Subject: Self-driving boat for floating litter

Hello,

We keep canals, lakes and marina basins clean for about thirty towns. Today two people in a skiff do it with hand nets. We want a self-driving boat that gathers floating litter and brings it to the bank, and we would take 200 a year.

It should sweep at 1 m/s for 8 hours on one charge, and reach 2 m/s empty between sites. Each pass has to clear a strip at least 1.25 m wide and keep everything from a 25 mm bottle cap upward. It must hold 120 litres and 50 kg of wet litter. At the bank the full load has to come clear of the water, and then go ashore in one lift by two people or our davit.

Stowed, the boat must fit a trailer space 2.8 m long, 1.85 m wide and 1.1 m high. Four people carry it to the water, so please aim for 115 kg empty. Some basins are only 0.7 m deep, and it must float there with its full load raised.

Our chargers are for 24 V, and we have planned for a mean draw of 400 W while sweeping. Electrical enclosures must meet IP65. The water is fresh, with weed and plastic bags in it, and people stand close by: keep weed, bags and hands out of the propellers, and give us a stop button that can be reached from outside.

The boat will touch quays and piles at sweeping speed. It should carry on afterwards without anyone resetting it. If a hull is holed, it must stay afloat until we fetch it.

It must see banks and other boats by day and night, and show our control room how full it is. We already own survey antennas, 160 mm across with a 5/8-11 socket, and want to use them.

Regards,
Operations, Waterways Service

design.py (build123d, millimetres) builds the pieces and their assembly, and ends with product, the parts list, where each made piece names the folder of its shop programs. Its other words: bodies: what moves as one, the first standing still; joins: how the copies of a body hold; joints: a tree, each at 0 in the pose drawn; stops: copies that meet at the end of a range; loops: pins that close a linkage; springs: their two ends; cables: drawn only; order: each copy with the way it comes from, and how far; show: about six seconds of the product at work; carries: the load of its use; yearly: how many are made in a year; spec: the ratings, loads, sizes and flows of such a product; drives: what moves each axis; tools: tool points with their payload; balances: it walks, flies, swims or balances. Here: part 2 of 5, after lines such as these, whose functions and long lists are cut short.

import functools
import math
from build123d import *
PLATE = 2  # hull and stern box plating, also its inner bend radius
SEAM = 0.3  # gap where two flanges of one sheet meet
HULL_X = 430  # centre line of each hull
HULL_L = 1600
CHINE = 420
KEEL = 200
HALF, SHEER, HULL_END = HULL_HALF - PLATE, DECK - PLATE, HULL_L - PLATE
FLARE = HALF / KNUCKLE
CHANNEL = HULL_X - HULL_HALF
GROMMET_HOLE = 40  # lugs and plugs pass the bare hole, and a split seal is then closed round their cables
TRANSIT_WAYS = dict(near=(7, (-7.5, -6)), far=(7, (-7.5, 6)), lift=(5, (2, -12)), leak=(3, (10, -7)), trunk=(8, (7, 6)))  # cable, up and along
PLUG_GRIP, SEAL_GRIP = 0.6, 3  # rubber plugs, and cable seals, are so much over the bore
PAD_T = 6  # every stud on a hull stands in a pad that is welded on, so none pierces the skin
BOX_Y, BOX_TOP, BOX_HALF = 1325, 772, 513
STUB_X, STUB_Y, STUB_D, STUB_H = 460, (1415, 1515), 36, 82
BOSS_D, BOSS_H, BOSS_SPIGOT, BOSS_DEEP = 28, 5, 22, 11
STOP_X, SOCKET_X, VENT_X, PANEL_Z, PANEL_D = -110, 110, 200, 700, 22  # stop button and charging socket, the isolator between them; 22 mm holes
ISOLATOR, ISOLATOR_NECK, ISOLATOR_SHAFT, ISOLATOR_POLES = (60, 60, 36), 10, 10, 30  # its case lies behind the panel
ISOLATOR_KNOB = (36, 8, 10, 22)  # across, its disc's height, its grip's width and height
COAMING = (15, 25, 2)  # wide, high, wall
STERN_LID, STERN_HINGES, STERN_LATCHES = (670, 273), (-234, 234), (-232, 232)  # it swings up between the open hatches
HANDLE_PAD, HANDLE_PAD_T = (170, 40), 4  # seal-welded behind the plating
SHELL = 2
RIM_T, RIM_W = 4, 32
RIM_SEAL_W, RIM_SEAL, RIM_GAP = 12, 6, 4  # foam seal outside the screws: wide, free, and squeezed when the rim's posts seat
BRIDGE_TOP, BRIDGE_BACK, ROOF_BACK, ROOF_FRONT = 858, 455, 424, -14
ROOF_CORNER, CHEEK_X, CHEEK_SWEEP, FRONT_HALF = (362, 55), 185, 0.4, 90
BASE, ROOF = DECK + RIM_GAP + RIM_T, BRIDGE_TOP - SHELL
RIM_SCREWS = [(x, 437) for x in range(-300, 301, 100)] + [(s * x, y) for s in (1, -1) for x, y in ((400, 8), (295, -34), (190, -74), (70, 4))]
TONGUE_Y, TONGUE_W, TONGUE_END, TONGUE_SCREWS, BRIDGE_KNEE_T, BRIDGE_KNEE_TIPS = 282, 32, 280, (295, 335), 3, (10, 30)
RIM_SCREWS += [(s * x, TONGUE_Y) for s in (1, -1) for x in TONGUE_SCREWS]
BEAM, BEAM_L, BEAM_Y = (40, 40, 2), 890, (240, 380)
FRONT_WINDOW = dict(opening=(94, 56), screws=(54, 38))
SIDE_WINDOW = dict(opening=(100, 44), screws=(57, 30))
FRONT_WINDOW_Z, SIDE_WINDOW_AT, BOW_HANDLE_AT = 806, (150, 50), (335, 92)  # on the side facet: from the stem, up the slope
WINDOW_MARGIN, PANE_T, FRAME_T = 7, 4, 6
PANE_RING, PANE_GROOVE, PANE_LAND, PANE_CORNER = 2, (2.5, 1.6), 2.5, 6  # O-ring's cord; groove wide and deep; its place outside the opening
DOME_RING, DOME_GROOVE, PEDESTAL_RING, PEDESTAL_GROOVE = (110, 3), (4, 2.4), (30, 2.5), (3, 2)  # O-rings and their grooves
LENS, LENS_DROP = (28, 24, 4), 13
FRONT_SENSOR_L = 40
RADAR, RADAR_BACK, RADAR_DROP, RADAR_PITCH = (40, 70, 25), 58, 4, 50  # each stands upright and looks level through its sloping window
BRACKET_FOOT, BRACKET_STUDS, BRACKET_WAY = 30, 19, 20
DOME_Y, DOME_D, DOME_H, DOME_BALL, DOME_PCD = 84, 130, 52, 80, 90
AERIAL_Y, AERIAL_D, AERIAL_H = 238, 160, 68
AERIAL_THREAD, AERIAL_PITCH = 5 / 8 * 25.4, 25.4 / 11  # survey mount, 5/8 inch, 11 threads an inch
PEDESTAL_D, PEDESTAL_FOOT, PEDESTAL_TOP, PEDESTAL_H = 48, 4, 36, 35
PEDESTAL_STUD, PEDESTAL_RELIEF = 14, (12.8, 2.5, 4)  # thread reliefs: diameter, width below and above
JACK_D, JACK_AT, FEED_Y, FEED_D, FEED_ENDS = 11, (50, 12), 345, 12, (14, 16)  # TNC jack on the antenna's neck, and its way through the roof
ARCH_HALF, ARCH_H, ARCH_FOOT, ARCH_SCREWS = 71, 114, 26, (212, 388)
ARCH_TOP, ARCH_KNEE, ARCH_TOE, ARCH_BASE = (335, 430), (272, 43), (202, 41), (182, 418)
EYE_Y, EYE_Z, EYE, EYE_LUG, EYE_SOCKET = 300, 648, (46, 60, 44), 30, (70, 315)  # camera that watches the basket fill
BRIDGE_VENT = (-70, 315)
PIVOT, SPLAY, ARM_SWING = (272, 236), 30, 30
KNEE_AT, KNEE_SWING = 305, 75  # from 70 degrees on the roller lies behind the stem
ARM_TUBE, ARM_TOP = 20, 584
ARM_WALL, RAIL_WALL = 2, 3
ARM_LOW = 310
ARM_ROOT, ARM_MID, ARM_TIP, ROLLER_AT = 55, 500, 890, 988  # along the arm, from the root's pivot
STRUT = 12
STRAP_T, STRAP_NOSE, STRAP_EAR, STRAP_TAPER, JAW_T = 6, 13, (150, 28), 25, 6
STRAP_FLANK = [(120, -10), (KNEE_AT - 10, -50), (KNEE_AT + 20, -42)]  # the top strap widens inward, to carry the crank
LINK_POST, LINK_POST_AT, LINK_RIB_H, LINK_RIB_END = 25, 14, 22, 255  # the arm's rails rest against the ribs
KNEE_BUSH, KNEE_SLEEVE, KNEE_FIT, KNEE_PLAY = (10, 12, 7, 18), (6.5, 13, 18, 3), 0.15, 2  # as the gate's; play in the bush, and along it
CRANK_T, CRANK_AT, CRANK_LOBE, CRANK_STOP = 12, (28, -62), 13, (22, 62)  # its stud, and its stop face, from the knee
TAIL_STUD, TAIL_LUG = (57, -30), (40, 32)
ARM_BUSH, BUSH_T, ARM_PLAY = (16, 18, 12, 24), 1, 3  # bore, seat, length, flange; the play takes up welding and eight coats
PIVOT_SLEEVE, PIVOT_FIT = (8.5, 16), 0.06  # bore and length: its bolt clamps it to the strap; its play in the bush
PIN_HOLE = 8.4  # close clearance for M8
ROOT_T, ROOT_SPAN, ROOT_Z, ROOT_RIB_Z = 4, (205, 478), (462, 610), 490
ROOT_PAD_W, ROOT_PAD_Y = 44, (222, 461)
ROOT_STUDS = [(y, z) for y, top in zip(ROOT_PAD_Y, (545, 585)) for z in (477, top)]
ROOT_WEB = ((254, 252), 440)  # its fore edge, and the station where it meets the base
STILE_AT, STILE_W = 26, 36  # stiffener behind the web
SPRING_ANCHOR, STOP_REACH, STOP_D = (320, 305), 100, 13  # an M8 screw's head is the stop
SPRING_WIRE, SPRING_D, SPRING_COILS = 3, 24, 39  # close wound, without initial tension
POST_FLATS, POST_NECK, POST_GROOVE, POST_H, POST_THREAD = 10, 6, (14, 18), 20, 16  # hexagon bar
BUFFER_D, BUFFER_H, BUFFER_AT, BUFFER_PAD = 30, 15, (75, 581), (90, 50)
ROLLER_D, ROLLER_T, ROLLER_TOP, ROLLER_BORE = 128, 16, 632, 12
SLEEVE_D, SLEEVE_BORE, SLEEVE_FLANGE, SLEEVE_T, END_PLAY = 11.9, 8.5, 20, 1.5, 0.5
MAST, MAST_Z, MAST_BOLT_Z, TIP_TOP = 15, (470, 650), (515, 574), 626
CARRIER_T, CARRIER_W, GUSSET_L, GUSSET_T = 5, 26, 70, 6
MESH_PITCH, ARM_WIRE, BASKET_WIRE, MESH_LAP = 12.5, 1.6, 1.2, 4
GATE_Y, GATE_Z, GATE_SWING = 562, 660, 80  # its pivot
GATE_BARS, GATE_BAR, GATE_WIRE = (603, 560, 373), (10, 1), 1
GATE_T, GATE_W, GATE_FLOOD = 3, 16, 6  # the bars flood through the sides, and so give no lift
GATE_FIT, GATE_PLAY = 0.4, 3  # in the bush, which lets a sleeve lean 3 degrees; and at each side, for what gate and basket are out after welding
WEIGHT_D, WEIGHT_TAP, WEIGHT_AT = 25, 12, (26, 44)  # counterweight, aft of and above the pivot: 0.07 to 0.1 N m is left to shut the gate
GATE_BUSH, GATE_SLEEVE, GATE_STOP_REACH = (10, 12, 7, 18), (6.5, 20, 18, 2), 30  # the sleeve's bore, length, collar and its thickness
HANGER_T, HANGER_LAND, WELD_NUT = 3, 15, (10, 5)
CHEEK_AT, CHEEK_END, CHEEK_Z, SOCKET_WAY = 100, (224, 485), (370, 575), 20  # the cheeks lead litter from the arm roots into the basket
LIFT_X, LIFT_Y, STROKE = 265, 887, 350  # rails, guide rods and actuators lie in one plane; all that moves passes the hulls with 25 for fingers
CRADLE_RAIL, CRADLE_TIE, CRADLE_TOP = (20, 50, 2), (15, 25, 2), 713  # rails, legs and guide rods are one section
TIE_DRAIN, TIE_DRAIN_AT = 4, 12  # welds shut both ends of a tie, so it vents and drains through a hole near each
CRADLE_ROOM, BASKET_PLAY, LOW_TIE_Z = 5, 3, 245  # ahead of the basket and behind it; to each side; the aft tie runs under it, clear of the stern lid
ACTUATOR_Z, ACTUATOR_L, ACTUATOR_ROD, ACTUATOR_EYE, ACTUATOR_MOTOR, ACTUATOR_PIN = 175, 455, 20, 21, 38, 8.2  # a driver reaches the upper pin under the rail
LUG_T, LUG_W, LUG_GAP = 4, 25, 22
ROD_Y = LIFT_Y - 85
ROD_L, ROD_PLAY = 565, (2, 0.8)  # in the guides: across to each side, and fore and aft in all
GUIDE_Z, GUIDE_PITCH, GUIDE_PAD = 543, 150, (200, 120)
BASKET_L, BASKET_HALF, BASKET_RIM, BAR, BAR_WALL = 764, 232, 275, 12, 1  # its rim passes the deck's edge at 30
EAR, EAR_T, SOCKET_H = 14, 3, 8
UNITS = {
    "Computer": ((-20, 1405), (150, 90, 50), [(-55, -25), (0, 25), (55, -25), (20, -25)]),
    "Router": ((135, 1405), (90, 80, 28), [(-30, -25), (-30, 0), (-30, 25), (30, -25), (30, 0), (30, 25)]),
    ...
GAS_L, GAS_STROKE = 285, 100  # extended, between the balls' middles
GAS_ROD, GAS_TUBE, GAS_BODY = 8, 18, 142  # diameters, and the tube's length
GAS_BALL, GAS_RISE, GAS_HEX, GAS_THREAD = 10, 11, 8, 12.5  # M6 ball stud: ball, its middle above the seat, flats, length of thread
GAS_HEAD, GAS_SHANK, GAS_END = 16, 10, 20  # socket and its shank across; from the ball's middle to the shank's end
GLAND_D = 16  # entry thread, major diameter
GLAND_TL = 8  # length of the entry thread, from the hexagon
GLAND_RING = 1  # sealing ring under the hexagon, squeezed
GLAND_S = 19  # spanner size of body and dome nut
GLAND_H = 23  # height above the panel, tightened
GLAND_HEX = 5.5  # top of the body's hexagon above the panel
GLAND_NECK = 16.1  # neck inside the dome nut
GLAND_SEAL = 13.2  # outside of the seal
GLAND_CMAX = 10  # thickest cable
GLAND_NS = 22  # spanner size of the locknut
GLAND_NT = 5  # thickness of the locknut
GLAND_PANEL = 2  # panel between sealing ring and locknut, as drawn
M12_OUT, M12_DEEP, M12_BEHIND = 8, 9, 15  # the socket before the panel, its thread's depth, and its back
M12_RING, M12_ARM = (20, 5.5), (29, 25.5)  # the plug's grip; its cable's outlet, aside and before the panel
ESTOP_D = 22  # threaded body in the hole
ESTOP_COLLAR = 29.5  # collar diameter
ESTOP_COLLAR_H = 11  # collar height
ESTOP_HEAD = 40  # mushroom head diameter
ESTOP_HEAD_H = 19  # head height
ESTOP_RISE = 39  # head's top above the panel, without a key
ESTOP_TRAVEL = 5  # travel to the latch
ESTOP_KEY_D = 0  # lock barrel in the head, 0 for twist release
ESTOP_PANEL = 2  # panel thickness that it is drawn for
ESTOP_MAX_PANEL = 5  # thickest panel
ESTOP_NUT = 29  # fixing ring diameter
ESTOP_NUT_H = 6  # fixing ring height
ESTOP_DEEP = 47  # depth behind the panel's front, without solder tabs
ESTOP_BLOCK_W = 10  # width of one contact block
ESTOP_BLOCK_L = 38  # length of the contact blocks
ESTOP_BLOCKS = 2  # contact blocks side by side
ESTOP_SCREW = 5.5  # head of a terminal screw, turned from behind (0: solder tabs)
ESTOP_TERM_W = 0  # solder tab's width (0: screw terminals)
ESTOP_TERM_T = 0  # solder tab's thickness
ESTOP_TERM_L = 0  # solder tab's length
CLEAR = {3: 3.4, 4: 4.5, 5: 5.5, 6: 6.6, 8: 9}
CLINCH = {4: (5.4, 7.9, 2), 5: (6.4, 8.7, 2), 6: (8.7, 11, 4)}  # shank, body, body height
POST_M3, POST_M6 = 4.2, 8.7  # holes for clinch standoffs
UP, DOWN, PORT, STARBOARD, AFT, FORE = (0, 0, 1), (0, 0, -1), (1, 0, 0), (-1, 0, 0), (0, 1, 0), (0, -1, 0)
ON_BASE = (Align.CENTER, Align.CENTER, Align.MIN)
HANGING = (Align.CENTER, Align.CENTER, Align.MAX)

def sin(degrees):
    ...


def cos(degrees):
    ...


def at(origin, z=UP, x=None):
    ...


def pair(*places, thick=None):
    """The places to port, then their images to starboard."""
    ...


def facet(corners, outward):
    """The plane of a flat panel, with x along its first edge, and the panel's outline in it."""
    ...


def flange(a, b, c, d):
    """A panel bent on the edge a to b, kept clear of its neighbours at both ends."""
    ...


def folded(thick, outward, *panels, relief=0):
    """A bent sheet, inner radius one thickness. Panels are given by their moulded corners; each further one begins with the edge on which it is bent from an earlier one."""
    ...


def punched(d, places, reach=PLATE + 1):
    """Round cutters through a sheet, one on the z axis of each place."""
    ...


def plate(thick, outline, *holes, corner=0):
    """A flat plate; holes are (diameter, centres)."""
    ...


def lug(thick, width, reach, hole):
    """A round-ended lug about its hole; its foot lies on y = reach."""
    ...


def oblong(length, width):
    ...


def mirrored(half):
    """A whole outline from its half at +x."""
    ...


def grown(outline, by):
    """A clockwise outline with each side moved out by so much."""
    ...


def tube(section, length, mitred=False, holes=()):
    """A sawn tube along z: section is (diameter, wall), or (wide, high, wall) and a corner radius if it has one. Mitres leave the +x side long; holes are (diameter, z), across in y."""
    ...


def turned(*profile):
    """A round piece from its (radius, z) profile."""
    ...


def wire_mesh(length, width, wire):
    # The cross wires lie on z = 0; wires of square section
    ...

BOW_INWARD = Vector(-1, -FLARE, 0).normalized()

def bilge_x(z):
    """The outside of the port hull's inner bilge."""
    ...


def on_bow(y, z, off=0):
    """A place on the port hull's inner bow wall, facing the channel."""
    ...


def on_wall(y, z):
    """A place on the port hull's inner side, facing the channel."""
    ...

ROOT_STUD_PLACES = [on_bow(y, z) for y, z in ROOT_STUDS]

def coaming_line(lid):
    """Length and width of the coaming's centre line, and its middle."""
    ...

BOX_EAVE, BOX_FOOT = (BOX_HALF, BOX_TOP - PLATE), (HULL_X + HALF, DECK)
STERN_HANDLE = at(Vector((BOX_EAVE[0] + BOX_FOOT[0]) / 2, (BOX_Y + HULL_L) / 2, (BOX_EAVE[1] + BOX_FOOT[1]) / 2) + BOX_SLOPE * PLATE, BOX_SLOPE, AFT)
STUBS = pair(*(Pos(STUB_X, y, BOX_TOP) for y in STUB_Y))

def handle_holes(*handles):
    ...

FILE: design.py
def make_stern_top():
    length, width, middle = coaming_line(STERN_LID)
    line = lambda s, point: [(s * point[0], y, point[1]) for y in (BOX_Y, HULL_L)]
    with BuildPart() as top:
        add(folded(PLATE, UP, line(-1, BOX_EAVE) + line(1, BOX_EAVE)[::-1], *(line(s, BOX_EAVE) + line(s, BOX_FOOT)[::-1] for s in (1, -1))))
        with BuildSketch(Plane.XY.offset(BOX_TOP)):
            with Locations((0, BOX_Y + middle)):
                RectangleRounded(length - COAMING[0], width - COAMING[0], 3)
        extrude(amount=-PLATE, mode=Mode.SUBTRACT)
        add(punched(BOSS_SPIGOT + 0.3, STUBS), mode=Mode.SUBTRACT)
        add(punched(CLEAR[6], handle_holes(*pair(STERN_HANDLE))), mode=Mode.SUBTRACT)
    return top.part


def boss(high, deep):
    """A weld-in boss, tapped M16 x 1.5; its spigot lies below z = 0."""
    return turned((GLAND_D / 2, -deep), (BOSS_SPIGOT / 2 - 0.5, -deep), (BOSS_SPIGOT / 2, 0.5 - deep), (BOSS_SPIGOT / 2, 0),
        (BOSS_D / 2, 0), (BOSS_D / 2, high), (GLAND_D / 2, high))


def make_antenna_boss():
    return boss(BOSS_H, BOSS_DEEP)


def make_stub_antenna():
    with BuildPart() as stub:
        Cylinder(STUB_D / 2, STUB_H, align=ON_BASE)
        fillet(stub.edges().group_by(Axis.Z)[-1], 3)
        Cylinder(GLAND_D / 2, BOSS_H + BOSS_DEEP, align=HANGING)
    return stub.part


def make_estop_body():
    with BuildPart() as body:
        Cylinder(ESTOP_COLLAR / 2, ESTOP_COLLAR_H, align=(Align.CENTER, Align.CENTER, Align.MIN))
        fillet(body.edges().group_by(Axis.Z)[-1], 1.2)
        Cylinder(ESTOP_D / 2, ESTOP_MAX_PANEL + ESTOP_NUT_H + 2, rotation=(180, 0, 0), align=(Align.CENTER, Align.CENTER, Align.MIN))
        with Locations((0, 0, ESTOP_COLLAR_H)):
            Cylinder(0.41 * ESTOP_D + 0.15, 2 * ESTOP_TRAVEL + 2, mode=Mode.SUBTRACT)  # the head's stem slides here
    return body.part


def make_estop_head():
    with BuildPart() as head:
        with Locations((0, 0, ESTOP_RISE - ESTOP_HEAD_H / 2)):
            Cylinder(ESTOP_HEAD / 2, ESTOP_HEAD_H)
        fillet(head.edges().group_by(Axis.Z)[-1], 0.5 * ESTOP_HEAD_H)
        fillet(head.edges().group_by(Axis.Z)[0], 1.5)
        with Locations((0, 0, ESTOP_COLLAR_H - 0.8)):
            Cylinder(0.41 * ESTOP_D, ESTOP_RISE - ESTOP_COLLAR_H - 2, align=(Align.CENTER, Align.CENTER, Align.MIN))
        if ESTOP_KEY_D:
            with Locations((0, 0, ESTOP_RISE - 1)):
                Cylinder(ESTOP_KEY_D / 2, 5, align=(Align.CENTER, Align.CENTER, Align.MIN))
            with Locations((0, 0, ESTOP_RISE + 4)):
                Box(2, 0.55 * ESTOP_KEY_D, 6, mode=Mode.SUBTRACT)  # keyway
        else:
            with BuildSketch(Plane.XY.offset(ESTOP_RISE)):  # arrows that show the way to turn
                for a in (0, 120, 240):
                    SlotArc(CenterArc((0, 0), 0.19 * ESTOP_HEAD, a, 60), 0.035 * ESTOP_HEAD)
                    with Locations(Location((0.19 * ESTOP_HEAD * math.cos(math.radians(a)), 0.19 * ESTOP_HEAD * math.sin(math.radians(a)), 0), (0, 0, a + 30))):
                        RegularPolygon(0.07 * ESTOP_HEAD, 3)
            extrude(amount=-0.7, mode=Mode.SUBTRACT)
    return head.part


def make_estop_nut():
    with BuildPart() as nut:
        with Locations((0, 0, -ESTOP_PANEL - ESTOP_NUT_H / 2)):
            Cylinder(ESTOP_NUT / 2, ESTOP_NUT_H)
            with PolarLocations(ESTOP_NUT / 2, 12):
                Cylinder(0.05 * ESTOP_NUT, ESTOP_NUT_H, mode=Mode.SUBTRACT)
            Cylinder(ESTOP_D / 2, ESTOP_NUT_H, mode=Mode.SUBTRACT)
    return nut.part


def make_estop_contacts():
    top = -ESTOP_MAX_PANEL - ESTOP_NUT_H - 2
    with BuildPart() as contacts:
        with Locations((0, 0, top - 3)):
            Box(ESTOP_COLLAR, ESTOP_COLLAR, 6)  # coupling on the body's end
        fillet(contacts.edges().filter_by(Axis.Z), 2)
        with Locations((0, 0, (top - 6 - ESTOP_DEEP) / 2)):
            with GridLocations(ESTOP_BLOCK_W, 0, ESTOP_BLOCKS, 1):
                Box(ESTOP_BLOCK_W - 0.3, ESTOP_BLOCK_L, ESTOP_DEEP + top - 6)
        if ESTOP_SCREW:
            with GridLocations(ESTOP_BLOCK_W, ESTOP_BLOCK_L, ESTOP_BLOCKS, 2):
                with Locations((0, 0, 8 - ESTOP_DEEP)):
                    Box(4.5, 12, 4.5, mode=Mode.SUBTRACT)  # the wire goes in at the block's end
            with GridLocations(ESTOP_BLOCK_W, ESTOP_BLOCK_L - 10, ESTOP_BLOCKS, 2):
                with Locations((0, 0, -ESTOP_DEEP)):
                    Cylinder(ESTOP_SCREW / 2 + 0.5, 6, mode=Mode.SUBTRACT)
                with Locations((0, 0, 2.2 - ESTOP_DEEP)):
                    Cylinder(ESTOP_SCREW / 2, 2.4)  # terminal screw, sunk
                with Locations((0, 0, 1 - ESTOP_DEEP)):
                    Box(ESTOP_SCREW, 1, 1.6, mode=Mode.SUBTRACT)
        else:
            with Locations((0, 0, -ESTOP_DEEP - ESTOP_TERM_L / 2)):
                with GridLocations(ESTOP_BLOCK_W, ESTOP_BLOCK_L - 1.6 * ESTOP_TERM_W, ESTOP_BLOCKS, 2):
                    Box(ESTOP_TERM_W, ESTOP_TERM_T, ESTOP_TERM_L)
    return contacts.part


def make_charging_socket():
    return turned((0, -24), (9, -24), (9, -13), (PANEL_D / 2, -13), (PANEL_D / 2, 0), (16, 0), (16, 3), (13, 3), (13, 8), (15, 8), (15, 20), (0, 20))


def make_isolator():
    """It seats with its O-ring behind the panel, whose front is z = 0; its two studs point away from it."""
    with BuildPart() as isolator:
        with BuildSketch(Plane.XY.offset(-PLATE)):
            RectangleRounded(*ISOLATOR[:2], 6)
        extrude(amount=-ISOLATOR[2])
        with Locations((0, 0, -PLATE)):
            Cylinder(PANEL_D / 2, PLATE + ISOLATOR_NECK, align=ON_BASE)
        Cylinder(ISOLATOR_SHAFT / 2 + 0.05, ISOLATOR_NECK, align=ON_BASE, mode=Mode.SUBTRACT)
        with Locations((0, 0, -PLATE - PEDESTAL_GROOVE[1])):
            add(washer(PEDESTAL_RING[0], PEDESTAL_RING[0] + 2 * PEDESTAL_GROOVE[0], PEDESTAL_GROOVE[1]), mode=Mode.SUBTRACT)
        with Locations((0, 0, -PLATE - ISOLATOR[2])):
            with GridLocations(0, ISOLATOR_POLES, 1, 2):
                Cylinder(8, SOCKET_H, align=HANGING)
    return isolator.part


def make_isolator_knob():
    across, disc, wide, high = ISOLATOR_KNOB
    with BuildPart() as knob:
        with BuildSketch(Plane.XY.offset(ISOLATOR_NECK + 0.5)):
            Circle(across / 2)
        extrude(amount=disc)
        with BuildSketch(Plane.XY.offset(ISOLATOR_NECK + 0.5)):
            SlotOverall(across - 2, wide, rotation=90)
        extrude(amount=high)
        fillet(knob.edges().group_by(Axis.Z)[-1], 2)
        Cylinder(ISOLATOR_SHAFT / 2, ISOLATOR_NECK + 1, align=ON_BASE)
    return knob.part


def gland_helper(s, z, h):
    with BuildPart() as hexagon:
        with Locations((0, 0, z)):
            Cylinder(0.578 * s, h, align=(Align.CENTER, Align.CENTER, Align.MIN))
        chamfer(hexagon.faces().sort_by(Axis.Z)[-1].edges(), 0.05 * s)
        with BuildSketch(Plane.XY.offset(z)):
            RegularPolygon(s / 2, 6, major_radius=False)
        extrude(amount=h, mode=Mode.INTERSECT)
    return hexagon.part


def make_gland_body():
    r, top, end = GLAND_D / 2, 0.66 * GLAND_H, GLAND_RING - GLAND_TL
    with BuildPart() as body:
        add(gland_helper(GLAND_S, GLAND_RING, GLAND_HEX - GLAND_RING))
        with BuildSketch(Plane.XZ):  # entry thread below, neck for the dome nut above
            Polygon((0, end), (r - 0.7, end), (r, end + 0.7), (r, GLAND_RING + 0.5), (GLAND_NECK / 2, GLAND_RING + 0.5), (GLAND_NECK / 2, top), (0, top), align=None)
        revolve(axis=Axis.Z)
        with BuildSketch(Plane.XZ):  # cable bore, and the pocket of the seal
            Polygon((0, -GLAND_TL - 1), (GLAND_CMAX / 2 + 0.4, -GLAND_TL - 1), (GLAND_CMAX / 2 + 0.4, GLAND_HEX), (GLAND_SEAL / 2, GLAND_HEX), (GLAND_SEAL / 2, top + 1), (0, top + 1), align=None)
        revolve(axis=Axis.Z, mode=Mode.SUBTRACT)
    return body.part


def make_gland_seal():
    with BuildPart() as seal:
        with BuildSketch(Plane.XZ):
            Polygon((GLAND_CMAX / 2, GLAND_HEX), (GLAND_SEAL / 2 - 0.05, GLAND_HEX), (GLAND_SEAL / 2 - 0.05, 0.7 * GLAND_H), (GLAND_CMAX / 2 + 0.6, 0.93 * GLAND_H), (GLAND_CMAX / 2, 0.93 * GLAND_H), align=None)
        revolve(axis=Axis.Z)
        with BuildSketch():  # the sealing ring under the hexagon
            Circle(GLAND_S / 2)
            Circle(GLAND_D / 2 + 0.1, mode=Mode.SUBTRACT)
        extrude(amount=GLAND_RING)
    return seal.part


def make_gland_dome_nut():
    low, mouth = GLAND_HEX + 1, GLAND_CMAX / 2 + 0.7
    with BuildPart() as nut:
        add(gland_helper(GLAND_S, low, 0.64 * GLAND_H - low))
        with BuildSketch(Plane.XZ):  # the rounded dome
            with BuildLine():
                Polyline((0, low), (0.48 * GLAND_S, low), (0.48 * GLAND_S, 0.7 * GLAND_H))
                RadiusArc((0.48 * GLAND_S, 0.7 * GLAND_H), (mouth + 0.5, GLAND_H), -0.42 * GLAND_S)
                Polyline((mouth + 0.5, GLAND_H), (0, GLAND_H), (0, low))
            make_face()
        revolve(axis=Axis.Z)
        with BuildSketch(Plane.XZ):  # thread, then the cone that squeezes the seal
            Polygon((0, low - 1), (GLAND_NECK / 2 + 0.05, low - 1), (GLAND_NECK / 2 + 0.05, 0.67 * GLAND_H), (GLAND_SEAL / 2, 0.7 * GLAND_H + 0.1), (mouth, 0.93 * GLAND_H), (mouth, GLAND_H + 1), (0, GLAND_H + 1), align=None)
        revolve(axis=Axis.Z, mode=Mode.SUBTRACT)
    return nut.part


def make_gland_locknut():
    with BuildPart() as nut:
        add(gland_helper(GLAND_NS, GLAND_PANEL, GLAND_NT), rotation=(180, 0, 0))
        Cylinder(GLAND_D / 2 + 0.05, 4 * GLAND_H, mode=Mode.SUBTRACT)
    return nut.part


def make_vent():
    return turned((0, -10), (GLAND_D / 2, -10), (GLAND_D / 2, 0), (10.5, 0), (10.5, 6), (9, 8), (0, 8))


def cable_seal(*ways):
    """A split rubber seal with a bore for each cable; the sheet lies below z = 0."""
    neck, lip = (GROMMET_HOLE + SEAL_GRIP) / 2, GROMMET_HOLE / 2 + 4
    with BuildPart() as seal:
        add(turned((0, 5), (neck, 5), (lip, 2), (lip, 0), (neck, 0), (neck, -PLATE), (lip, -PLATE), (neck - 2, -PLATE - 5), (0, -PLATE - 5)))
        for d, centre in ways:
            with Locations(centre):
                Hole(d / 2)
    return seal.part


def make_grommet():
    return cable_seal((TRANSIT_WAYS["trunk"][0], (0, 0)))


def make_blind_grommet():
    return cable_seal()


def make_port_transit():
    return cable_seal(*TRANSIT_WAYS.values())


def make_starboard_transit():
    return cable_seal(*((d, (up, -along)) for name, (d, (up, along)) in TRANSIT_WAYS.items() if name != "trunk"))


def make_panel_socket():
    """It goes in from behind, so the plug on its tail passes no hole; the panel's front is z = 0."""
    floor = M12_OUT - M12_DEEP
    return turned((0, floor), (6, floor), (6, M12_OUT), (GLAND_D / 2, M12_OUT), (GLAND_D / 2, -PLATE), (10.5, -PLATE), (10.5, -PLATE - 3), (7, -PLATE - 3),
        (7, -M12_BEHIND), (0, -M12_BEHIND))


def make_panel_plug():
    """Its cable leaves toward -x."""
    tip, grip, (aside, out) = M12_OUT - M12_DEEP + 0.5, M12_OUT + M12_RING[1], M12_ARM
    with BuildPart() as plug:
        add(turned((0, tip), (6, tip), (6, M12_OUT), (M12_RING[0] / 2, M12_OUT), (M12_RING[0] / 2, grip), (8, grip), (8, out + 7), (6, out + 9), (0, out + 9)))
        with Locations(at((0, 0, out), STARBOARD)):
            Cylinder(6, aside, align=ON_BASE)
    return plug.part


# ---------------------------------------------------------------- Bridge

BASE_LINE = [(HULL_X + FLARE * BRIDGE_BACK, BRIDGE_BACK), (HULL_X, 0), (CHEEK_X, CHEEK_SWEEP * (CHEEK_X - HULL_X)), (FRONT_HALF, ROOF_FRONT)]
ROOF_LINE = [(ROOF_CORNER[0] + FLARE * (ROOF_BACK - ROOF_CORNER[1]), ROOF_BACK), ROOF_CORNER,
    (ROOF_CORNER[0] + (ROOF_FRONT - ROOF_CORNER[1]) / CHEEK_SWEEP, ROOF_FRONT)]
NOSE, NOSE_OUTLINE = facet([(FRONT_HALF, ROOF_FRONT, ROOF), (*ROOF_LINE[2], ROOF), (*BASE_LINE[2], BASE)], FORE)
BRIDGE_SIDE = Location(facet([(*BASE_LINE[1], BASE), (*BASE_LINE[0], BASE), (*ROOF_LINE[0], ROOF)], PORT)[0].offset(SHELL))
BOW_HANDLE = BRIDGE_SIDE * Pos(*BOW_HANDLE_AT)
BRIDGE_KNEE_Y = TONGUE_Y + TONGUE_W / 2 - 2 * BRIDGE_KNEE_T
FRONT_PORT = at((0, ROOF_FRONT - SHELL, FRONT_WINDOW_Z), FORE, PORT)
SIDE_PORTS = pair(BRIDGE_SIDE * Pos(*SIDE_WINDOW_AT))
DOME, AERIAL, FEED = (Pos(0, y, BRIDGE_TOP) for y in (DOME_Y, AERIAL_Y, FEED_Y))
ABEAM = Vector(1, -FLARE, 0).normalized()
RADARS = pair(at(SIDE_PORTS[0].position - ABEAM * RADAR_BACK - Vector(0, 0, RADAR_DROP), ABEAM, UP))
BRACKET_H = ROOF - RADARS[0].position.Z
RADAR_HOLES = [(0, y * RADAR_PITCH / 2) for y in (-1, 1)]
BRACKET_HOLES = [at((BRACKET_H, y, -BRACKET_STUDS), STARBOARD) for _, y in RADAR_HOLES]
DOME_HOLES = [(DOME_PCD / 2 * sin(a), DOME_PCD / 2 * cos(a)) for a in (0, 120, 240)]
ARCH_HOLES = pair(*(Pos(ARCH_HALF + ARCH_FOOT - 9, y, BRIDGE_TOP) for y in ARCH_SCREWS))


def unit_holes(name, side=1):
    (x, y), size, _ = UNITS[name]
    return [(side * x + k * (size[0] + EAR) / 2, y) for k in (-1, 1)]


UNIT_SEATS = [at((x, y, ROOF), DOWN) for name in ("Sensor hub", "Position receiver") for x, y in unit_holes(name)]
BRACKET_SEATS = [radar * hole for radar in RADARS for hole in BRACKET_HOLES]


def window_holes(window):
    return [(x * window["screws"][0], y * window["screws"][1]) for x in (-1, 0, 1) for y in (-1, 1)]


def sensor_holes(window):
    return [(x * (window["screws"][0] + 1), 0) for x in (-1, 1)]


def window_cut(place, window):
    with BuildPart() as cut:
        with BuildSketch(Plane(place)):
            RectangleRounded(*window["opening"], 2)
            with Locations(*window_holes(window)):
                Circle(CLEAR[4] / 2)
        extrude(amount=SHELL + 1, both=True)
    return cut.part


def window_layer(window, thick, hole, opening=True, more=()):
    with BuildPart() as layer:
        with BuildSketch():
            RectangleRounded(*(2 * (half + WINDOW_MARGIN) for half in window["screws"]), 4)
            if opening:
                RectangleRounded(*window["opening"], 2, mode=Mode.SUBTRACT)
            with Locations(*window_holes(window), *more):
                Circle(hole / 2, mode=Mode.SUBTRACT)
        extrude(amount=thick)
    return layer.part


def ring_line(window):
    """Length and width of the O-ring's centre line."""
    return [size + 2 * PANE_LAND for size in window["opening"]]


def pane_blank(window):
    return window_layer(window, PANE_T, CLEAR[4], opening=False)


def pane(window):
    """It seats on the shell at z = 0, with the O-ring's groove in that face."""
    with BuildPart() as glass:
        add(pane_blank(window))
        with BuildSketch():
            for by, mode in ((PANE_GROOVE[0], Mode.ADD), (-PANE_GROOVE[0], Mode.SUBTRACT)):
                RectangleRounded(*(size + by for size in ring_line(window)), PANE_CORNER + by / 2, mode=mode)
        extrude(amount=PANE_GROOVE[1], mode=Mode.SUBTRACT)
    return glass.part


def window_seal(window):
    with BuildLine() as line:
        FilletPolyline(*oblong(*ring_line(window)), radius=PANE_CORNER, close=True)
    with BuildPart() as ring:
        with BuildSketch(Plane(line.wire() @ 0, z_dir=line.wire() % 0)):
            Circle(PANE_RING / 2)
        sweep(path=line.wire())
    return ring.part


def make_bridge_shell():
    roof, base = [(*p, ROOF) for p in mirrored(ROOF_LINE)], [(*p, BASE) for p in mirrored(BASE_LINE[:3])]
    walls = [flange(roof[k - 1], roof[k], base[k], base[k - 1]) for k in (0, 1, 2, 4, 5)]
    with BuildPart() as shell:
        add(folded(SHELL, UP, roof, *walls, relief=SHELL / 2))
        for place in SIDE_PORTS:
            add(window_cut(place, SIDE_WINDOW), mode=Mode.SUBTRACT)
        add(punched(CLEAR[6], handle_holes(*pair(BOW_HANDLE))), mode=Mode.SUBTRACT)
        add(punched(CLINCH[4][0], ARCH_HOLES), mode=Mode.SUBTRACT)
        add(punched(CLEAR[4], [DOME * Pos(x, y) for x, y in DOME_HOLES]), mode=Mode.SUBTRACT)
        add(punched(GLAND_D + 0.3, [DOME, AERIAL]), mode=Mode.SUBTRACT)
        add(punched(FEED_D + 0.3, [FEED]), mode=Mode.SUBTRACT)
        add(punched(4, UNIT_SEATS + BRACKET_SEATS), mode=Mode.SUBTRACT)
    return shell.part


def make_bridge_front():
    edge = lambda s: [(s * FRONT_HALF, ROOF_FRONT, z) for z in (BASE, ROOF)]
    wings = [[*edge(s), (s * CHEEK_X, BASE_LINE[2][1], BASE)] for s in (1, -1)]
    with BuildPart() as front:
        add(folded(SHELL, FORE, edge(-1) + edge(1)[::-1], *wings))
        add(window_cut(FRONT_PORT, FRONT_WINDOW), mode=Mode.SUBTRACT)
    return front.part


def make_bridge_nose():
    return plate(SHELL, NOSE_OUTLINE)


def rim_ring(thick, wide):
    line = mirrored(BASE_LINE)
    with BuildPart() as ring:
        with BuildSketch():
            Polygon(*grown(line, SHELL), align=None)
            Polygon(*grown(line, SHELL - wide), align=None, mode=Mode.SUBTRACT)
        extrude(amount=thick, dir=UP)
    return ring.part


def make_bridge_rim():
    root = HULL_X + FLARE * TONGUE_Y - RIM_W / 2
    with BuildPart() as rim:
        add(rim_ring(RIM_T, SHELL + RIM_W))
        with BuildSketch():
            with Locations(*((s * (root + TONGUE_END) / 2, TONGUE_Y) for s in (1, -1))):
                RectangleRounded(root - TONGUE_END, TONGUE_W, 3)
        extrude(amount=RIM_T)
        with Locations(*((x, y, RIM_T) for x, y in RIM_SCREWS)):
            Hole(POST_M6 / 2)
    return rim.part


def make_bridge_seal():
    return rim_ring(RIM_SEAL, RIM_SEAL_W)


def make_bridge_knee():
    """It stands on the tongue, against the side facet, and steps onto the handle's pad."""
    (toe, head), low, high = BRIDGE_KNEE_TIPS, *((BOW_HANDLE * Pos(0, y * HANDLE_PAD[1] / 2, -SHELL - HANDLE_PAD_T)).position.Z for y in (-1, 1))
    edge = lambda z, depth: (Plane(BRIDGE_SIDE).offset(-SHELL - depth).intersect(Axis((0, BRIDGE_KNEE_Y, z), PORT)).X, z)
    top = edge(high, HANDLE_PAD_T)
    return plate(BRIDGE_KNEE_T, [(TONGUE_END + 3, BASE), edge(BASE, 0), edge(low - 1, 0), edge(low - 1, HANDLE_PAD_T), top, (top[0] - head, high),
        (TONGUE_END + 3, BASE + toe)])


def make_bridge_floor():
    back = BRIDGE_BACK + SHELL
    outline = mirrored([(HULL_X - PLATE - FLARE * back, back), (HULL_X - PLATE, 0), (HULL_X - PLATE, -1.5 * SHELL),
        *((x, y - SHELL) for x, y in BASE_LINE[2:])])
    return plate(PLATE, outline, (CLEAR[6], RIM_SCREWS), (GLAND_D + 0.3, [EYE_SOCKET, BRIDGE_VENT]))


def make_cross_beam():
    return tube(BEAM, BEAM_L)


def make_front_pane():
    return pane(FRONT_WINDOW)


def make_side_pane():
    return pane(SIDE_WINDOW)


def make_front_window_seal():
    return window_seal(FRONT_WINDOW)


def make_side_window_seal():
    return window_seal(SIDE_WINDOW)


def make_front_window_frame():
    return window_layer(FRONT_WINDOW, FRAME_T, 4, more=sensor_holes(FRONT_WINDOW))


def make_side_window_frame():
    return window_layer(SIDE_WINDOW, FRAME_T, 4)


def window_sensor(window, depth):
    """Its ears lie on z = 0, its face looks along -z."""
    length, width = (size - 2 for size in window["opening"])
    with BuildPart() as sensor:
        add(plate(EAR_T, oblong(2 * window["screws"][0] + EAR, EAR + 4), (CLEAR[4], sensor_holes(window)), corner=4))
        with BuildSketch(Plane.XY.offset(1 - FRAME_T)):
            RectangleRounded(length, width, 3)
        extrude(amount=depth)
        with Locations((0, 0, 1 - FRAME_T + depth)):
            Cylinder(6, SOCKET_H, align=ON_BASE)
    return sensor.part


def make_front_sensor():
    with BuildPart() as sensor:
        add(window_sensor(FRONT_WINDOW, FRONT_SENSOR_L))
        with Locations((0, LENS_DROP, 1 - FRAME_T)):
            Box(*LENS, align=ON_BASE, mode=Mode.SUBTRACT)
    return sensor.part


def make_front_lens():
    with BuildPart() as lens:
        with Locations((0, LENS_DROP, 1 - FRAME_T)):
            Box(*LENS, align=ON_BASE)
            Cylinder(8, 1, align=ON_BASE, mode=Mode.SUBTRACT)
    return lens.part


def make_side_radar():
    """Its back lies on z = 0, with x upward; it looks along z."""
    with BuildPart() as radar:
        with BuildSketch():
            RectangleRounded(*RADAR[:2], 3)
        extrude(amount=RADAR[2])
        Cylinder(6, SOCKET_H, align=HANGING)
        with Locations(*(at((x, y, 0), DOWN) for x, y in RADAR_HOLES)):
            Hole(4 / 2, 8)
    return radar.part


def make_radar_bracket():
    """It hangs from the roof, behind the radar."""
    edge = lambda x, z: [(x, y * RADAR[1] / 2, z) for y in (-1, 1)]
    with BuildPart() as bracket:
        add(folded(PLATE, DOWN, edge(BRACKET_H, 0) + edge(-RADAR[0] / 2, 0)[::-1], edge(BRACKET_H, 0) + edge(BRACKET_H, -BRACKET_FOOT)[::-1]))
        add(punched(CLEAR[4], [*(Pos(*hole) for hole in RADAR_HOLES), *BRACKET_HOLES]), mode=Mode.SUBTRACT)
        add(punched(BRACKET_WAY, [Pos()]), mode=Mode.SUBTRACT)
    return bracket.part


def make_dome_base():
    with BuildPart() as base:
        with BuildSketch(Plane.XZ):
            with BuildLine():
                Polyline((DOME_D / 2 - 14, DOME_H), (0, DOME_H), (0, 0), (DOME_D / 2, 0))
                RadiusArc((DOME_D / 2, 0), (DOME_D / 2 - 14, DOME_H), -90)
            make_face()
        revolve(axis=Axis.Z)
        with Locations(*(at((x, y, 0), DOWN) for x, y in DOME_HOLES)):
            Hole(4 / 2, 10)
        add(washer(DOME_RING[0], DOME_RING[0] + 2 * DOME_GROOVE[0], DOME_GROOVE[1]), mode=Mode.SUBTRACT)
    return base.part


def make_dome_glass():
    with BuildPart() as glass:
        with BuildSketch(Plane.XZ):
            with BuildLine():
                Polyline((0, 3 + DOME_BALL / 2), (0, 0), (DOME_BALL / 2 + 3, 0), (DOME_BALL / 2 + 3, 3), (DOME_BALL / 2, 3))
                CenterArc((0, 3), DOME_BALL / 2, 0, 90)
            make_face()
        revolve(axis=Axis.Z)
    return glass.part

def make_pedestal():
    """M16 x 1.5 below, 5/8-11 for the survey antenna above."""
    lower, upper, neck = GLAND_D / 2, AERIAL_THREAD / 2, PEDESTAL_RELIEF[0] / 2
    low, below, above, top = -PEDESTAL_STUD, -PEDESTAL_RELIEF[1], PEDESTAL_H + PEDESTAL_RELIEF[2], PEDESTAL_H + PEDESTAL_STUD
    with BuildPart() as pedestal:
        add(turned((0, low), (lower - 1, low), (lower, low + 1), (lower, below), (neck, below), (neck, 0), (PEDESTAL_D / 2, 0),
            (PEDESTAL_D / 2, PEDESTAL_FOOT), (PEDESTAL_TOP / 2, PEDESTAL_H), (neck, PEDESTAL_H), (neck, above), (upper, above), (upper, top - 1.5),
            (upper - 1.5, top), (0, top)))
        add(washer(PEDESTAL_RING[0], PEDESTAL_RING[0] + 2 * PEDESTAL_GROOVE[0], PEDESTAL_GROOVE[1]), mode=Mode.SUBTRACT)
    return pedestal.part


def make_survey_antenna():
    rim, socket = AERIAL_D / 2, PEDESTAL_STUD + 2
    with BuildPart() as antenna:
        with BuildSketch(Plane.XZ):
            with BuildLine():
                Polyline((0, AERIAL_H), (0, socket), (AERIAL_THREAD / 2, socket), (AERIAL_THREAD / 2, 0), (22, 0), (30, 12),
                    (rim - 22, AERIAL_H - 30), (rim - 2, AERIAL_H - 25), (rim, AERIAL_H - 22), (rim, AERIAL_H - 17))
                Spline((rim, AERIAL_H - 17), (rim - 22, AERIAL_H - 5), (0, AERIAL_H), tangents=((-0.4, 1), (-1, 0)))
            make_face()
        revolve(axis=Axis.Z)
        with Locations(at((0, JACK_AT[0], JACK_AT[1]), FORE)):
            Cylinder(JACK_D / 2, JACK_AT[0] - AERIAL_THREAD, align=ON_BASE)
    return antenna.part


def make_antenna_feed():
    """A TNC jack at each end; its collar seats on z = 0."""
    jack, (above, below) = JACK_D / 2, FEED_ENDS
    return turned((0, -below), (jack, -below), (jack, -9), (FEED_D / 2, -9), (FEED_D / 2, 0), (9, 0), (9, 3), (jack, 3), (jack, above), (0, above))


def make_sensor_arch():
    side = [(ARCH_TOP[0], ARCH_H), (ARCH_TOP[1], ARCH_H), (ARCH_BASE[1], 0), (ARCH_BASE[0], 0), ARCH_TOE, ARCH_KNEE]
    top = [(x * ARCH_HALF, y, ARCH_H) for x, y in ((-1, ARCH_TOP[0]), (1, ARCH_TOP[0]), (1, ARCH_TOP[1]), (-1, ARCH_TOP[1]))]
    sides = [[(s * ARCH_HALF, y, z) for y, z in side] for s in (1, -1)]
    feet = [[(s * x, ARCH_BASE[k], 0) for x, k in ((ARCH_HALF, 0), (ARCH_HALF, 1), (ARCH_HALF + ARCH_FOOT, 1), (ARCH_HALF + ARCH_FOOT, 0))] for s in (1, -1)]
    with BuildPart() as arch:
        add(folded(PLATE, UP, top, *sides, *feet))
        add(punched(CLEAR[4], [Pos(0, 0, -BRIDGE_TOP) * place for place in ARCH_HOLES]), mode=Mode.SUBTRACT)
        with BuildSketch(Plane.YZ):
            with Locations((ARCH_KNEE[0], 30)):
                Circle(3.5)
            with Locations((370, 58)):
                SlotOverall(44, 7)
        extrude(amount=ARCH_HALF + PLATE, both=True, mode=Mode.SUBTRACT)
    return arch.part


def make_camera_lug():
    return lug(ROOT_T, EYE_LUG, SHEER - EYE_Z, CLEAR[6])


def make_fill_camera():
    with BuildPart() as camera:
        Box(*EYE)
        fillet(camera.edges().filter_by(Axis.X), 8)
        with Locations(at((0, EYE[1] / 2, 0), AFT)):
            Cylinder(13, 8, align=ON_BASE)
        with Locations(*(at((s * EYE[0] / 2, 0, 0), (s, 0, 0)) for s in (1, -1))):
            Hole(6 / 2, 12)
    return camera.part


# ---------------------------------------------------------------- Sweep arms: x along the arm from the root's pivot, y outward

ARM = Location((*PIVOT, 0), (0, 0, SPLAY - 90))
ARM_SECTION, STRUT_SECTION, MAST_SECTION, LINK_SECTION = ((size, size, ARM_WALL) for size in (ARM_TUBE, STRUT, MAST, LINK_POST))
RAIL_SECTION = (ARM_TUBE, ARM_TUBE, RAIL_WALL)
ARM_H = ARM_TOP - ARM_LOW
RAIL_START, RAIL_L = ARM_ROOT + ARM_TUBE / 2, ARM_TIP - ARM_ROOT - ARM_TUBE
ARM_MESH = (RAIL_L + ARM_TUBE - 2 * MESH_LAP, ARM_H - 2 * (ARM_TUBE - MESH_LAP))
LINK_TOP, LINK_LOW = ARM_TOP + KNEE_SLEEVE[3] + KNEE_PLAY + BUSH_T, ARM_LOW - KNEE_SLEEVE[3] - BUSH_T  # between the straps
JAW_TOP, JAW_LOW = LINK_TOP + STRAP_T + BUSH_T + ARM_PLAY, LINK_LOW - STRAP_T - BUSH_T
RIB_START, GAS_SEAT, ROOT_FACE = LINK_POST_AT + LINK_POST, LINK_TOP - CRANK_T, PAD_T + ROOT_T
GAS_RUN = Vector(KNEE_AT, 0) + Vector(CRANK_AT) - Vector(TAIL_STUD)
GAS_SPRING = ARM * at((*TAIL_STUD, GAS_SEAT), DOWN, GAS_RUN)
ARM_STOP = (PIVOT[0] - (ARM_TUBE + STOP_D) / 2, PIVOT[1] - STOP_REACH)
WEB_FORE, WEB_AFT = Vector(ROOT_WEB[0]), on_bow(ROOT_WEB[1], 0, ROOT_FACE).position
WEB_ALONG = (WEB_AFT - WEB_FORE).normalized()
WEB_OUT = Vector(WEB_ALONG.Y, -WEB_ALONG.X, 0)
STILE = WEB_FORE + WEB_ALONG * (STILE_AT + ROOT_T)
CARRIER_Z, CARRIER_L = ROLLER_TOP + END_PLAY + SLEEVE_T, ROLLER_AT - ARM_TIP
SLEEVE_L = SLEEVE_T + END_PLAY + ROLLER_T


def from_pivot(*points):
    return [(Vector(p).X - PIVOT[0], Vector(p).Y - PIVOT[1]) for p in points]


def root_pad(studs):
    half = ROOT_PAD_W / 2
    return plate(PAD_T, [(-half, -ROOT_Z[1]), (half, -ROOT_Z[1]), (half, -ROOT_Z[0]), (-half, -ROOT_Z[0])], (6, [(0, -z) for _, z in studs]), corner=6)


def make_fore_root_pad():
    return root_pad(ROOT_STUDS[:2])


def make_aft_root_pad():
    return root_pad(ROOT_STUDS[2:])


def make_root_base():
    station = lambda y: (y - ROOT_SPAN[0]) * math.hypot(1, FLARE)
    outline = [(0, -ROOT_Z[1]), (station(ROOT_SPAN[1]), -ROOT_Z[1]), (station(ROOT_SPAN[1]), -ROOT_Z[0]), (0, -ROOT_Z[0])]
    return plate(ROOT_T, outline, (CLEAR[6], [(station(y), -z) for y, z in ROOT_STUDS]), corner=6)


def make_root_web():
    length = (WEB_AFT - WEB_FORE).length
    return plate(JAW_T, [(0, JAW_LOW), (length, JAW_LOW), (length, JAW_TOP), (0, JAW_TOP)])


def make_root_stile():
    return plate(ROOT_T, [(0, JAW_LOW), (STILE_W, JAW_LOW), (STILE_W, JAW_TOP), (0, JAW_TOP)])


def make_root_jaw():
    x, y = ARM_STOP
    outline = from_pivot(WEB_AFT, WEB_AFT - WEB_OUT * JAW_T, WEB_FORE - WEB_OUT * JAW_T, (x - 12, y - 12), (x + 12, y - 12),
        (PIVOT[0] + 30, PIVOT[1] - 10), on_bow(PIVOT[1] - 6, 0, ROOT_FACE).position)
    return plate(JAW_T, outline, (ARM_BUSH[1], [(0, 0)]), (PIN_HOLE, from_pivot(ARM_STOP)), (CLEAR[6], from_pivot(SPRING_ANCHOR)))


def make_root_rib():
    return plate(ROOT_T, from_pivot(WEB_AFT, STILE, STILE + WEB_OUT * STILE_W, on_bow(WEB_FORE.Y, 0, ROOT_FACE).position))


def make_buffer_pad():
    return plate(PAD_T, oblong(*BUFFER_PAD), (6, [(0, 0)]), corner=6)


def make_arm_rail():
    return tube(RAIL_SECTION, RAIL_L, holes=[(CLEAR[6], KNEE_AT - RAIL_START)])


def make_root_post():
    return tube(ARM_SECTION, ARM_H)


def make_tip_post():
    return tube(ARM_SECTION, TIP_TOP - ARM_LOW, holes=[(CLEAR[5], z - ARM_LOW) for z in MAST_BOLT_Z])


def make_arm_strut():
    return tube(STRUT_SECTION, ARM_H - 2 * ARM_TUBE)


def strap(*flank):
    """From the root's pivot to the knee; it narrows toward the stem, and is flush with its rib where the buffer bears."""
    half, (ear, out) = ARM_TUBE / 2, STRAP_EAR
    with BuildPart() as part:
        with BuildSketch():
            Polygon((0, -half), *flank, (KNEE_AT, half), (LINK_RIB_END + STRAP_TAPER, half), (LINK_RIB_END, half + ROOT_T),
                (ear + half + STRAP_TAPER, half + ROOT_T), (ear + half, out + half), (ear - half, out + half), (LINK_POST_AT, LINK_POST - half / 2), (0, half), align=None)
            with Locations((0, 0), (KNEE_AT, 0)):
                Circle(STRAP_NOSE)
            for d, centre in ((PIN_HOLE, (0, 0)), (CLEAR[6], STRAP_EAR), (KNEE_BUSH[1], (KNEE_AT, 0))):
                with Locations(centre):
                    Circle(d / 2, mode=Mode.SUBTRACT)
        extrude(amount=STRAP_T, dir=UP)
    return part.part


def make_hinge_strap():
    return strap((KNEE_AT, -ARM_TUBE / 2))


def make_crank_strap():
    return strap(*STRAP_FLANK, (KNEE_AT + ARM_TUBE / 2, 0))


def make_link_post():
    return tube(LINK_SECTION, LINK_TOP - LINK_LOW)


def make_link_rib():
    return plate(ROOT_T, [(RIB_START, 0), (LINK_RIB_END, 0), (LINK_RIB_END, LINK_RIB_H), (RIB_START, LINK_RIB_H)])


def make_knee_crank():
    """It is welded under the top strap, about the knee; the top rail's tail comes to rest against its long edge."""
    (x, y), (near, far) = CRANK_AT, (Vector(-reach, -ARM_TUBE / 2).rotate(Axis.Z, KNEE_SWING) for reach in CRANK_STOP)
    outline = [(near.X, near.Y), (far.X, far.Y), (x + CRANK_LOBE / 2, y - CRANK_LOBE), (x + CRANK_LOBE, y), (near.X + CRANK_LOBE, near.Y)]
    return plate(CRANK_T, outline, (6, [CRANK_AT]), corner=4)


def make_tail_lug():
    """It lies against the root post and the top rail, flush with their top."""
    (long, wide), start, edge = TAIL_LUG, ARM_ROOT - ARM_TUBE / 2, -ARM_TUBE / 2
    outline = [(start, edge), (start, edge - wide), (2 * TAIL_STUD[0] - start, edge - wide), (start + long, edge)]
    return plate(ARM_TOP - GAS_SEAT, outline, (CLEAR[6], [TAIL_STUD]), corner=3)


def ball_socket(x, way):
    with BuildPart() as cup:
        with Locations((x, 0, GAS_RISE - 0.3 * GAS_BALL)):
            Cylinder(GAS_HEAD / 2, GAS_BALL, align=ON_BASE)
        fillet(cup.edges().group_by(Axis.Z)[-1], 1.5)
        with Locations(at((x, 0, GAS_RISE), way)):
            Cylinder(GAS_SHANK / 2, GAS_END, align=ON_BASE)
        with Locations((x, 0, GAS_RISE)):
            Sphere(GAS_BALL / 2 + 0.1, mode=Mode.SUBTRACT)
            Cylinder(GAS_BALL / 2 - 1, GAS_BALL, align=HANGING, mode=Mode.SUBTRACT)
    return cup.part


def make_gas_spring_stud():
    with BuildPart() as ball:
        with BuildSketch():
            RegularPolygon(GAS_HEX / 2, 6, major_radius=False)
        extrude(amount=4)
        Cylinder(0.27 * GAS_BALL, GAS_RISE, align=ON_BASE)
        Cylinder(6 / 2, GAS_THREAD, align=HANGING)
        with Locations((0, 0, GAS_RISE)):
            Sphere(GAS_BALL / 2)
    return ball.part


def make_gas_spring_tube():
    """It lies along x, from its stud."""
    with BuildPart() as case:
        with Locations(at((GAS_END, 0, GAS_RISE), PORT)):
            Cylinder(GAS_TUBE / 2, GAS_BODY, align=ON_BASE)
        fillet(case.edges().filter_by(GeomType.CIRCLE), 2)
        with Locations(at((GAS_END + GAS_BODY, 0, GAS_RISE), PORT)):
            Cylinder(GAS_ROD / 2 + 0.1, GAS_BODY - 6, align=HANGING, mode=Mode.SUBTRACT)
        add(ball_socket(0, PORT))
    return case.part


def make_gas_spring_rod():
    """It lies along -x, from its stud."""
    with BuildPart() as rod:
        with Locations(at((-GAS_END, 0, GAS_RISE), STARBOARD)):
            Cylinder(GAS_ROD / 2, GAS_L - GAS_STROKE - 2 * GAS_END - 8, align=ON_BASE)
        add(ball_socket(0, STARBOARD))
    return rod.part


def make_arm_mesh():
    return wire_mesh(*ARM_MESH, ARM_WIRE)


def make_roller_mast():
    return tube(MAST_SECTION, MAST_Z[1] - MAST_Z[0], holes=[(CLEAR[5], z - MAST_Z[0]) for z in MAST_BOLT_Z])


def make_roller_carrier():
    """It goes round the mast."""
    with BuildPart() as carrier:
        with BuildSketch():
            Rectangle(CARRIER_L + CARRIER_W / 2, CARRIER_W, align=(Align.MAX, Align.CENTER))
            Circle(CARRIER_W / 2)
            Circle(PIN_HOLE / 2, mode=Mode.SUBTRACT)
            with Locations((-CARRIER_L, 0)):
                Rectangle(MAST + SEAM, MAST + SEAM, mode=Mode.SUBTRACT)
        extrude(amount=CARRIER_T, dir=UP)
    return carrier.part


def make_carrier_gusset():
    return plate(GUSSET_T, [(0, 0), (GUSSET_L, 0), (GUSSET_L, 2), (0, MAST_Z[1] - CARRIER_Z - CARRIER_T)])


def make_roller():
    r, bore = ROLLER_D / 2, ROLLER_BORE / 2
    return turned((bore, 0), (r - 1, 0), (r, 1), (r, ROLLER_T - 1), (r - 1, ROLLER_T), (bore, ROLLER_T))


def sleeve(d, bore, length, collar=0, thick=0):
    """A journal that a bolt clamps to its seat, on z = 0."""
    r, foot = d / 2, [(collar / 2, 0), (collar / 2, thick)] if collar else []
    return turned((bore / 2, 0), *foot, (r, thick), (r, length - 0.4), (r - 0.4, length), (bore / 2, length))


def make_axle_sleeve():
    return sleeve(SLEEVE_D, SLEEVE_BORE, SLEEVE_L, SLEEVE_FLANGE, SLEEVE_T)


def make_pivot_sleeve():
    return sleeve(ARM_BUSH[0] - PIVOT_FIT, *PIVOT_SLEEVE)


def make_knee_sleeve():
    return sleeve(KNEE_BUSH[0] - KNEE_FIT, *KNEE_SLEEVE)


def make_spring_post():
    with BuildPart() as post:
        with BuildSketch():
            RegularPolygon(POST_FLATS / 2, 6, major_radius=False)
        extrude(amount=POST_H)
        with Locations((0, 0, POST_GROOVE[0])):
            add(washer(POST_NECK, 2 * POST_FLATS, POST_GROOVE[1] - POST_GROOVE[0]), mode=Mode.SUBTRACT)
        add(turned((0, -POST_THREAD), (2.3, -POST_THREAD), (3, 0.7 - POST_THREAD), (3, 0), (0, 0)))
    return post.part


HULL_POSTS = [at((*SPRING_ANCHOR, JAW_TOP), DOWN), at((*SPRING_ANCHOR, JAW_LOW))]
ARM_POSTS = [ARM * at((*STRAP_EAR, LINK_TOP), DOWN), ARM * at((*STRAP_EAR, LINK_LOW))]


def spring_ends(hull_post, arm_post):
    a, b = ((post * Pos(0, 0, sum(POST_GROOVE) / 2)).position for post in (hull_post, arm_post))
    clear = (b - a).normalized() * (POST_FLATS / 2 / cos(30) + 1)
    return a + clear, b - clear


SPRING_ENDS = [spring_ends(*posts) for posts in zip(HULL_POSTS, ARM_POSTS)]
SPRING_L = (SPRING_ENDS[0][1] - SPRING_ENDS[0][0]).length


def make_arm_spring():
    return tube((SPRING_D, SPRING_WIRE), SPRING_L)


def make_arm_buffer():
    return turned((0, 8), (3, 8), (3, 0), (BUFFER_D / 2, 0), (BUFFER_D / 2, BUFFER_H), (0, BUFFER_H))


def bush(bore, seat, length, flange):
    """As pressed in; sold 0.05 over. Its flange is shut in, so it cannot work out."""
    return turned((bore / 2, BUSH_T), (flange / 2, BUSH_T), (flange / 2, 0), (seat / 2, 0), (seat / 2, BUSH_T - length + 0.8),
        (seat / 2 - 0.5, BUSH_T - length), (bore / 2, BUSH_T - length))


def make_mast_plug():
    bore = MAST - 2 * ARM_WALL + PLUG_GRIP
    with BuildPart() as plug:
        Box(MAST, MAST, 2, align=ON_BASE)
        Box(bore, bore, 10, align=HANGING)
    return plug.part


def round_plug(d, wall):
    bore = (d + PLUG_GRIP) / 2 - wall
    return turned((0, -14), (bore - 1, -14), (bore, -12), (bore, 0), (d / 2, 0), (d / 2, 2), (bore - 2, 5), (0, 5))


# ---------------------------------------------------------------- Gate: its plates have x aft and y up from the pivot

BASKET_FRONT, BASKET_BACK = LIFT_Y - BASKET_L / 2, LIFT_Y + BASKET_L / 2
MOUTH_X, MOUTH_Y = BASKET_HALF - BAR, BASKET_FRONT + BAR  # the inner, aft corner of the basket's front uprights
GATE_HALF, GATE_LINE = MOUTH_X - GATE_SLEEVE[3] - GATE_PLAY - BUSH_T, MOUTH_Y + GATE_W / 2  # shut, its sides lie against the sill
GATE_SPAN, GATE_JOINTS = 2 * (GATE_HALF - GATE_T), [(GATE_LINE - GATE_Y, z - GATE_Z) for z in GATE_BARS]
GATE_MESH = (GATE_SPAN - 2, GATE_BARS[0] - GATE_BARS[2] + GATE_BAR[0])
GATE_STOP = tuple(Vector(GATE_STOP_REACH, (GATE_W + GATE_BUSH[0] - GATE_FIT) / 2).rotate(Axis.Z, Vector(WEIGHT_AT).get_angle(Vector(PORT)) + GATE_SWING))[:2]
CHEEK_FORE = WEB_FORE + WEB_ALONG * CHEEK_AT - WEB_OUT * JAW_T
CHEEK_RUN = Vector(CHEEK_END) - CHEEK_FORE
CHEEK = Plane(CHEEK_FORE, x_dir=CHEEK_RUN, z_dir=CHEEK_RUN.cross(Vector(UP))).offset(-ROOT_T)


def on_gate(x):
    return at((x, GATE_Y, GATE_Z), PORT, AFT)


def make_channel_cheek():
    """A socket passes through it to the arm root's lower aft nut."""
    stud = CHEEK.offset(ROOT_T / 2).intersect(Axis(ROOT_STUD_PLACES[2].position, BOW_INWARD))
    outline = [(0, CHEEK_Z[0]), (CHEEK_RUN.length, CHEEK_Z[0]), (CHEEK_RUN.length, CHEEK_Z[1]), (0, CHEEK_Z[1])]
    return plate(ROOT_T, outline, (SOCKET_WAY, [tuple(CHEEK.to_local_coords(stud))[:2]]))


def make_gate_hanger():
    """It fills the corner between the basket's front upright and its rim."""
    fore, top = MOUTH_Y - GATE_Y, CRADLE_TOP - GATE_Z
    return plate(HANGER_T, [(fore, -2 * HANGER_LAND), (HANGER_LAND, -HANGER_LAND), (HANGER_LAND, top), (fore, top)], (CLEAR[6], [(0, 0), GATE_STOP]))


def make_gate_side():
    line = [GATE_JOINTS[2], GATE_JOINTS[0], (0, 0), WEIGHT_AT]
    with BuildPart() as side:
        with BuildSketch():
            for a, b in zip(line, line[1:]):
                SlotCenterPoint((Vector(a) + Vector(b)) / 2, b, GATE_W)
            Circle(GATE_BUSH[1])
            Circle(GATE_BUSH[1] / 2, mode=Mode.SUBTRACT)
            with Locations(*GATE_JOINTS):
                Circle(GATE_FLOOD / 2, mode=Mode.SUBTRACT)
            with Locations(WEIGHT_AT):
                Circle(CLEAR[4] / 2, mode=Mode.SUBTRACT)
        extrude(amount=GATE_T, dir=UP)
    return side.part


def make_gate_bar():
    return tube(GATE_BAR, GATE_SPAN)


def make_gate_mesh():
    return wire_mesh(*GATE_MESH, GATE_WIRE)


def make_gate_weight():
    with BuildPart() as weight:
        Cylinder(WEIGHT_D / 2, GATE_SPAN, align=ON_BASE)
        with Locations(at((0, 0, 0), DOWN), Pos(0, 0, GATE_SPAN)):
            Hole(4 / 2, WEIGHT_TAP)
    return weight.part


def make_gate_sleeve():
    """One is the journal at each side, and one the stop."""
    return sleeve(GATE_BUSH[0] - GATE_FIT, *GATE_SLEEVE)


# ---------------------------------------------------------------- Lift

CRADLE_LOW, CRADLE_SPAN = CRADLE_TOP - CRADLE_RAIL[1], 2 * LIFT_X - CRADLE_RAIL[0]
CRADLE_FORE, CRADLE_AFT = BASKET_FRONT - CRADLE_ROOM - CRADLE_TIE[0], BASKET_BACK + CRADLE_ROOM
CRADLE_L, LEG_L = CRADLE_AFT - CRADLE_FORE, CRADLE_LOW - LOW_TIE_Z
TIE_DRAINS = (TIE_DRAIN_AT, CRADLE_SPAN - TIE_DRAIN_AT)
ACTUATOR = at((LIFT_X, LIFT_Y, ACTUATOR_Z), UP, AFT)
GUIDE_SLOT, GUIDE_FLOOR = CRADLE_RAIL[1] + ROD_PLAY[1], CHANNEL - PAD_T - LIFT_X - CRADLE_RAIL[0] / 2 - ROD_PLAY[0]
GUIDE_SEAT = on_wall(ROD_Y, GUIDE_Z)


def make_actuator_knee():
    edge = lambda z: (bilge_x(z) - LIFT_X, z - ACTUATOR_Z)
    return plate(LUG_T, [(-14, -14), (50, -14), edge(KEEL + 8), edge(CHINE - 50), (24, 11), (-14, 11)], (PIN_HOLE, [(0, 0)]))


def make_cradle_lug():
    return lug(LUG_T, LUG_W, CRADLE_LOW - ACTUATOR_Z - ACTUATOR_L, PIN_HOLE)


def make_cradle_rail():
    return tube(CRADLE_RAIL, CRADLE_L)


def make_cradle_tie():
    return tube(CRADLE_TIE, CRADLE_SPAN, holes=[(TIE_DRAIN, z) for z in TIE_DRAINS])


def make_guide_rod():
    return tube(CRADLE_RAIL, ROD_L)


def make_cradle_leg():
    return tube(CRADLE_RAIL, LEG_L)
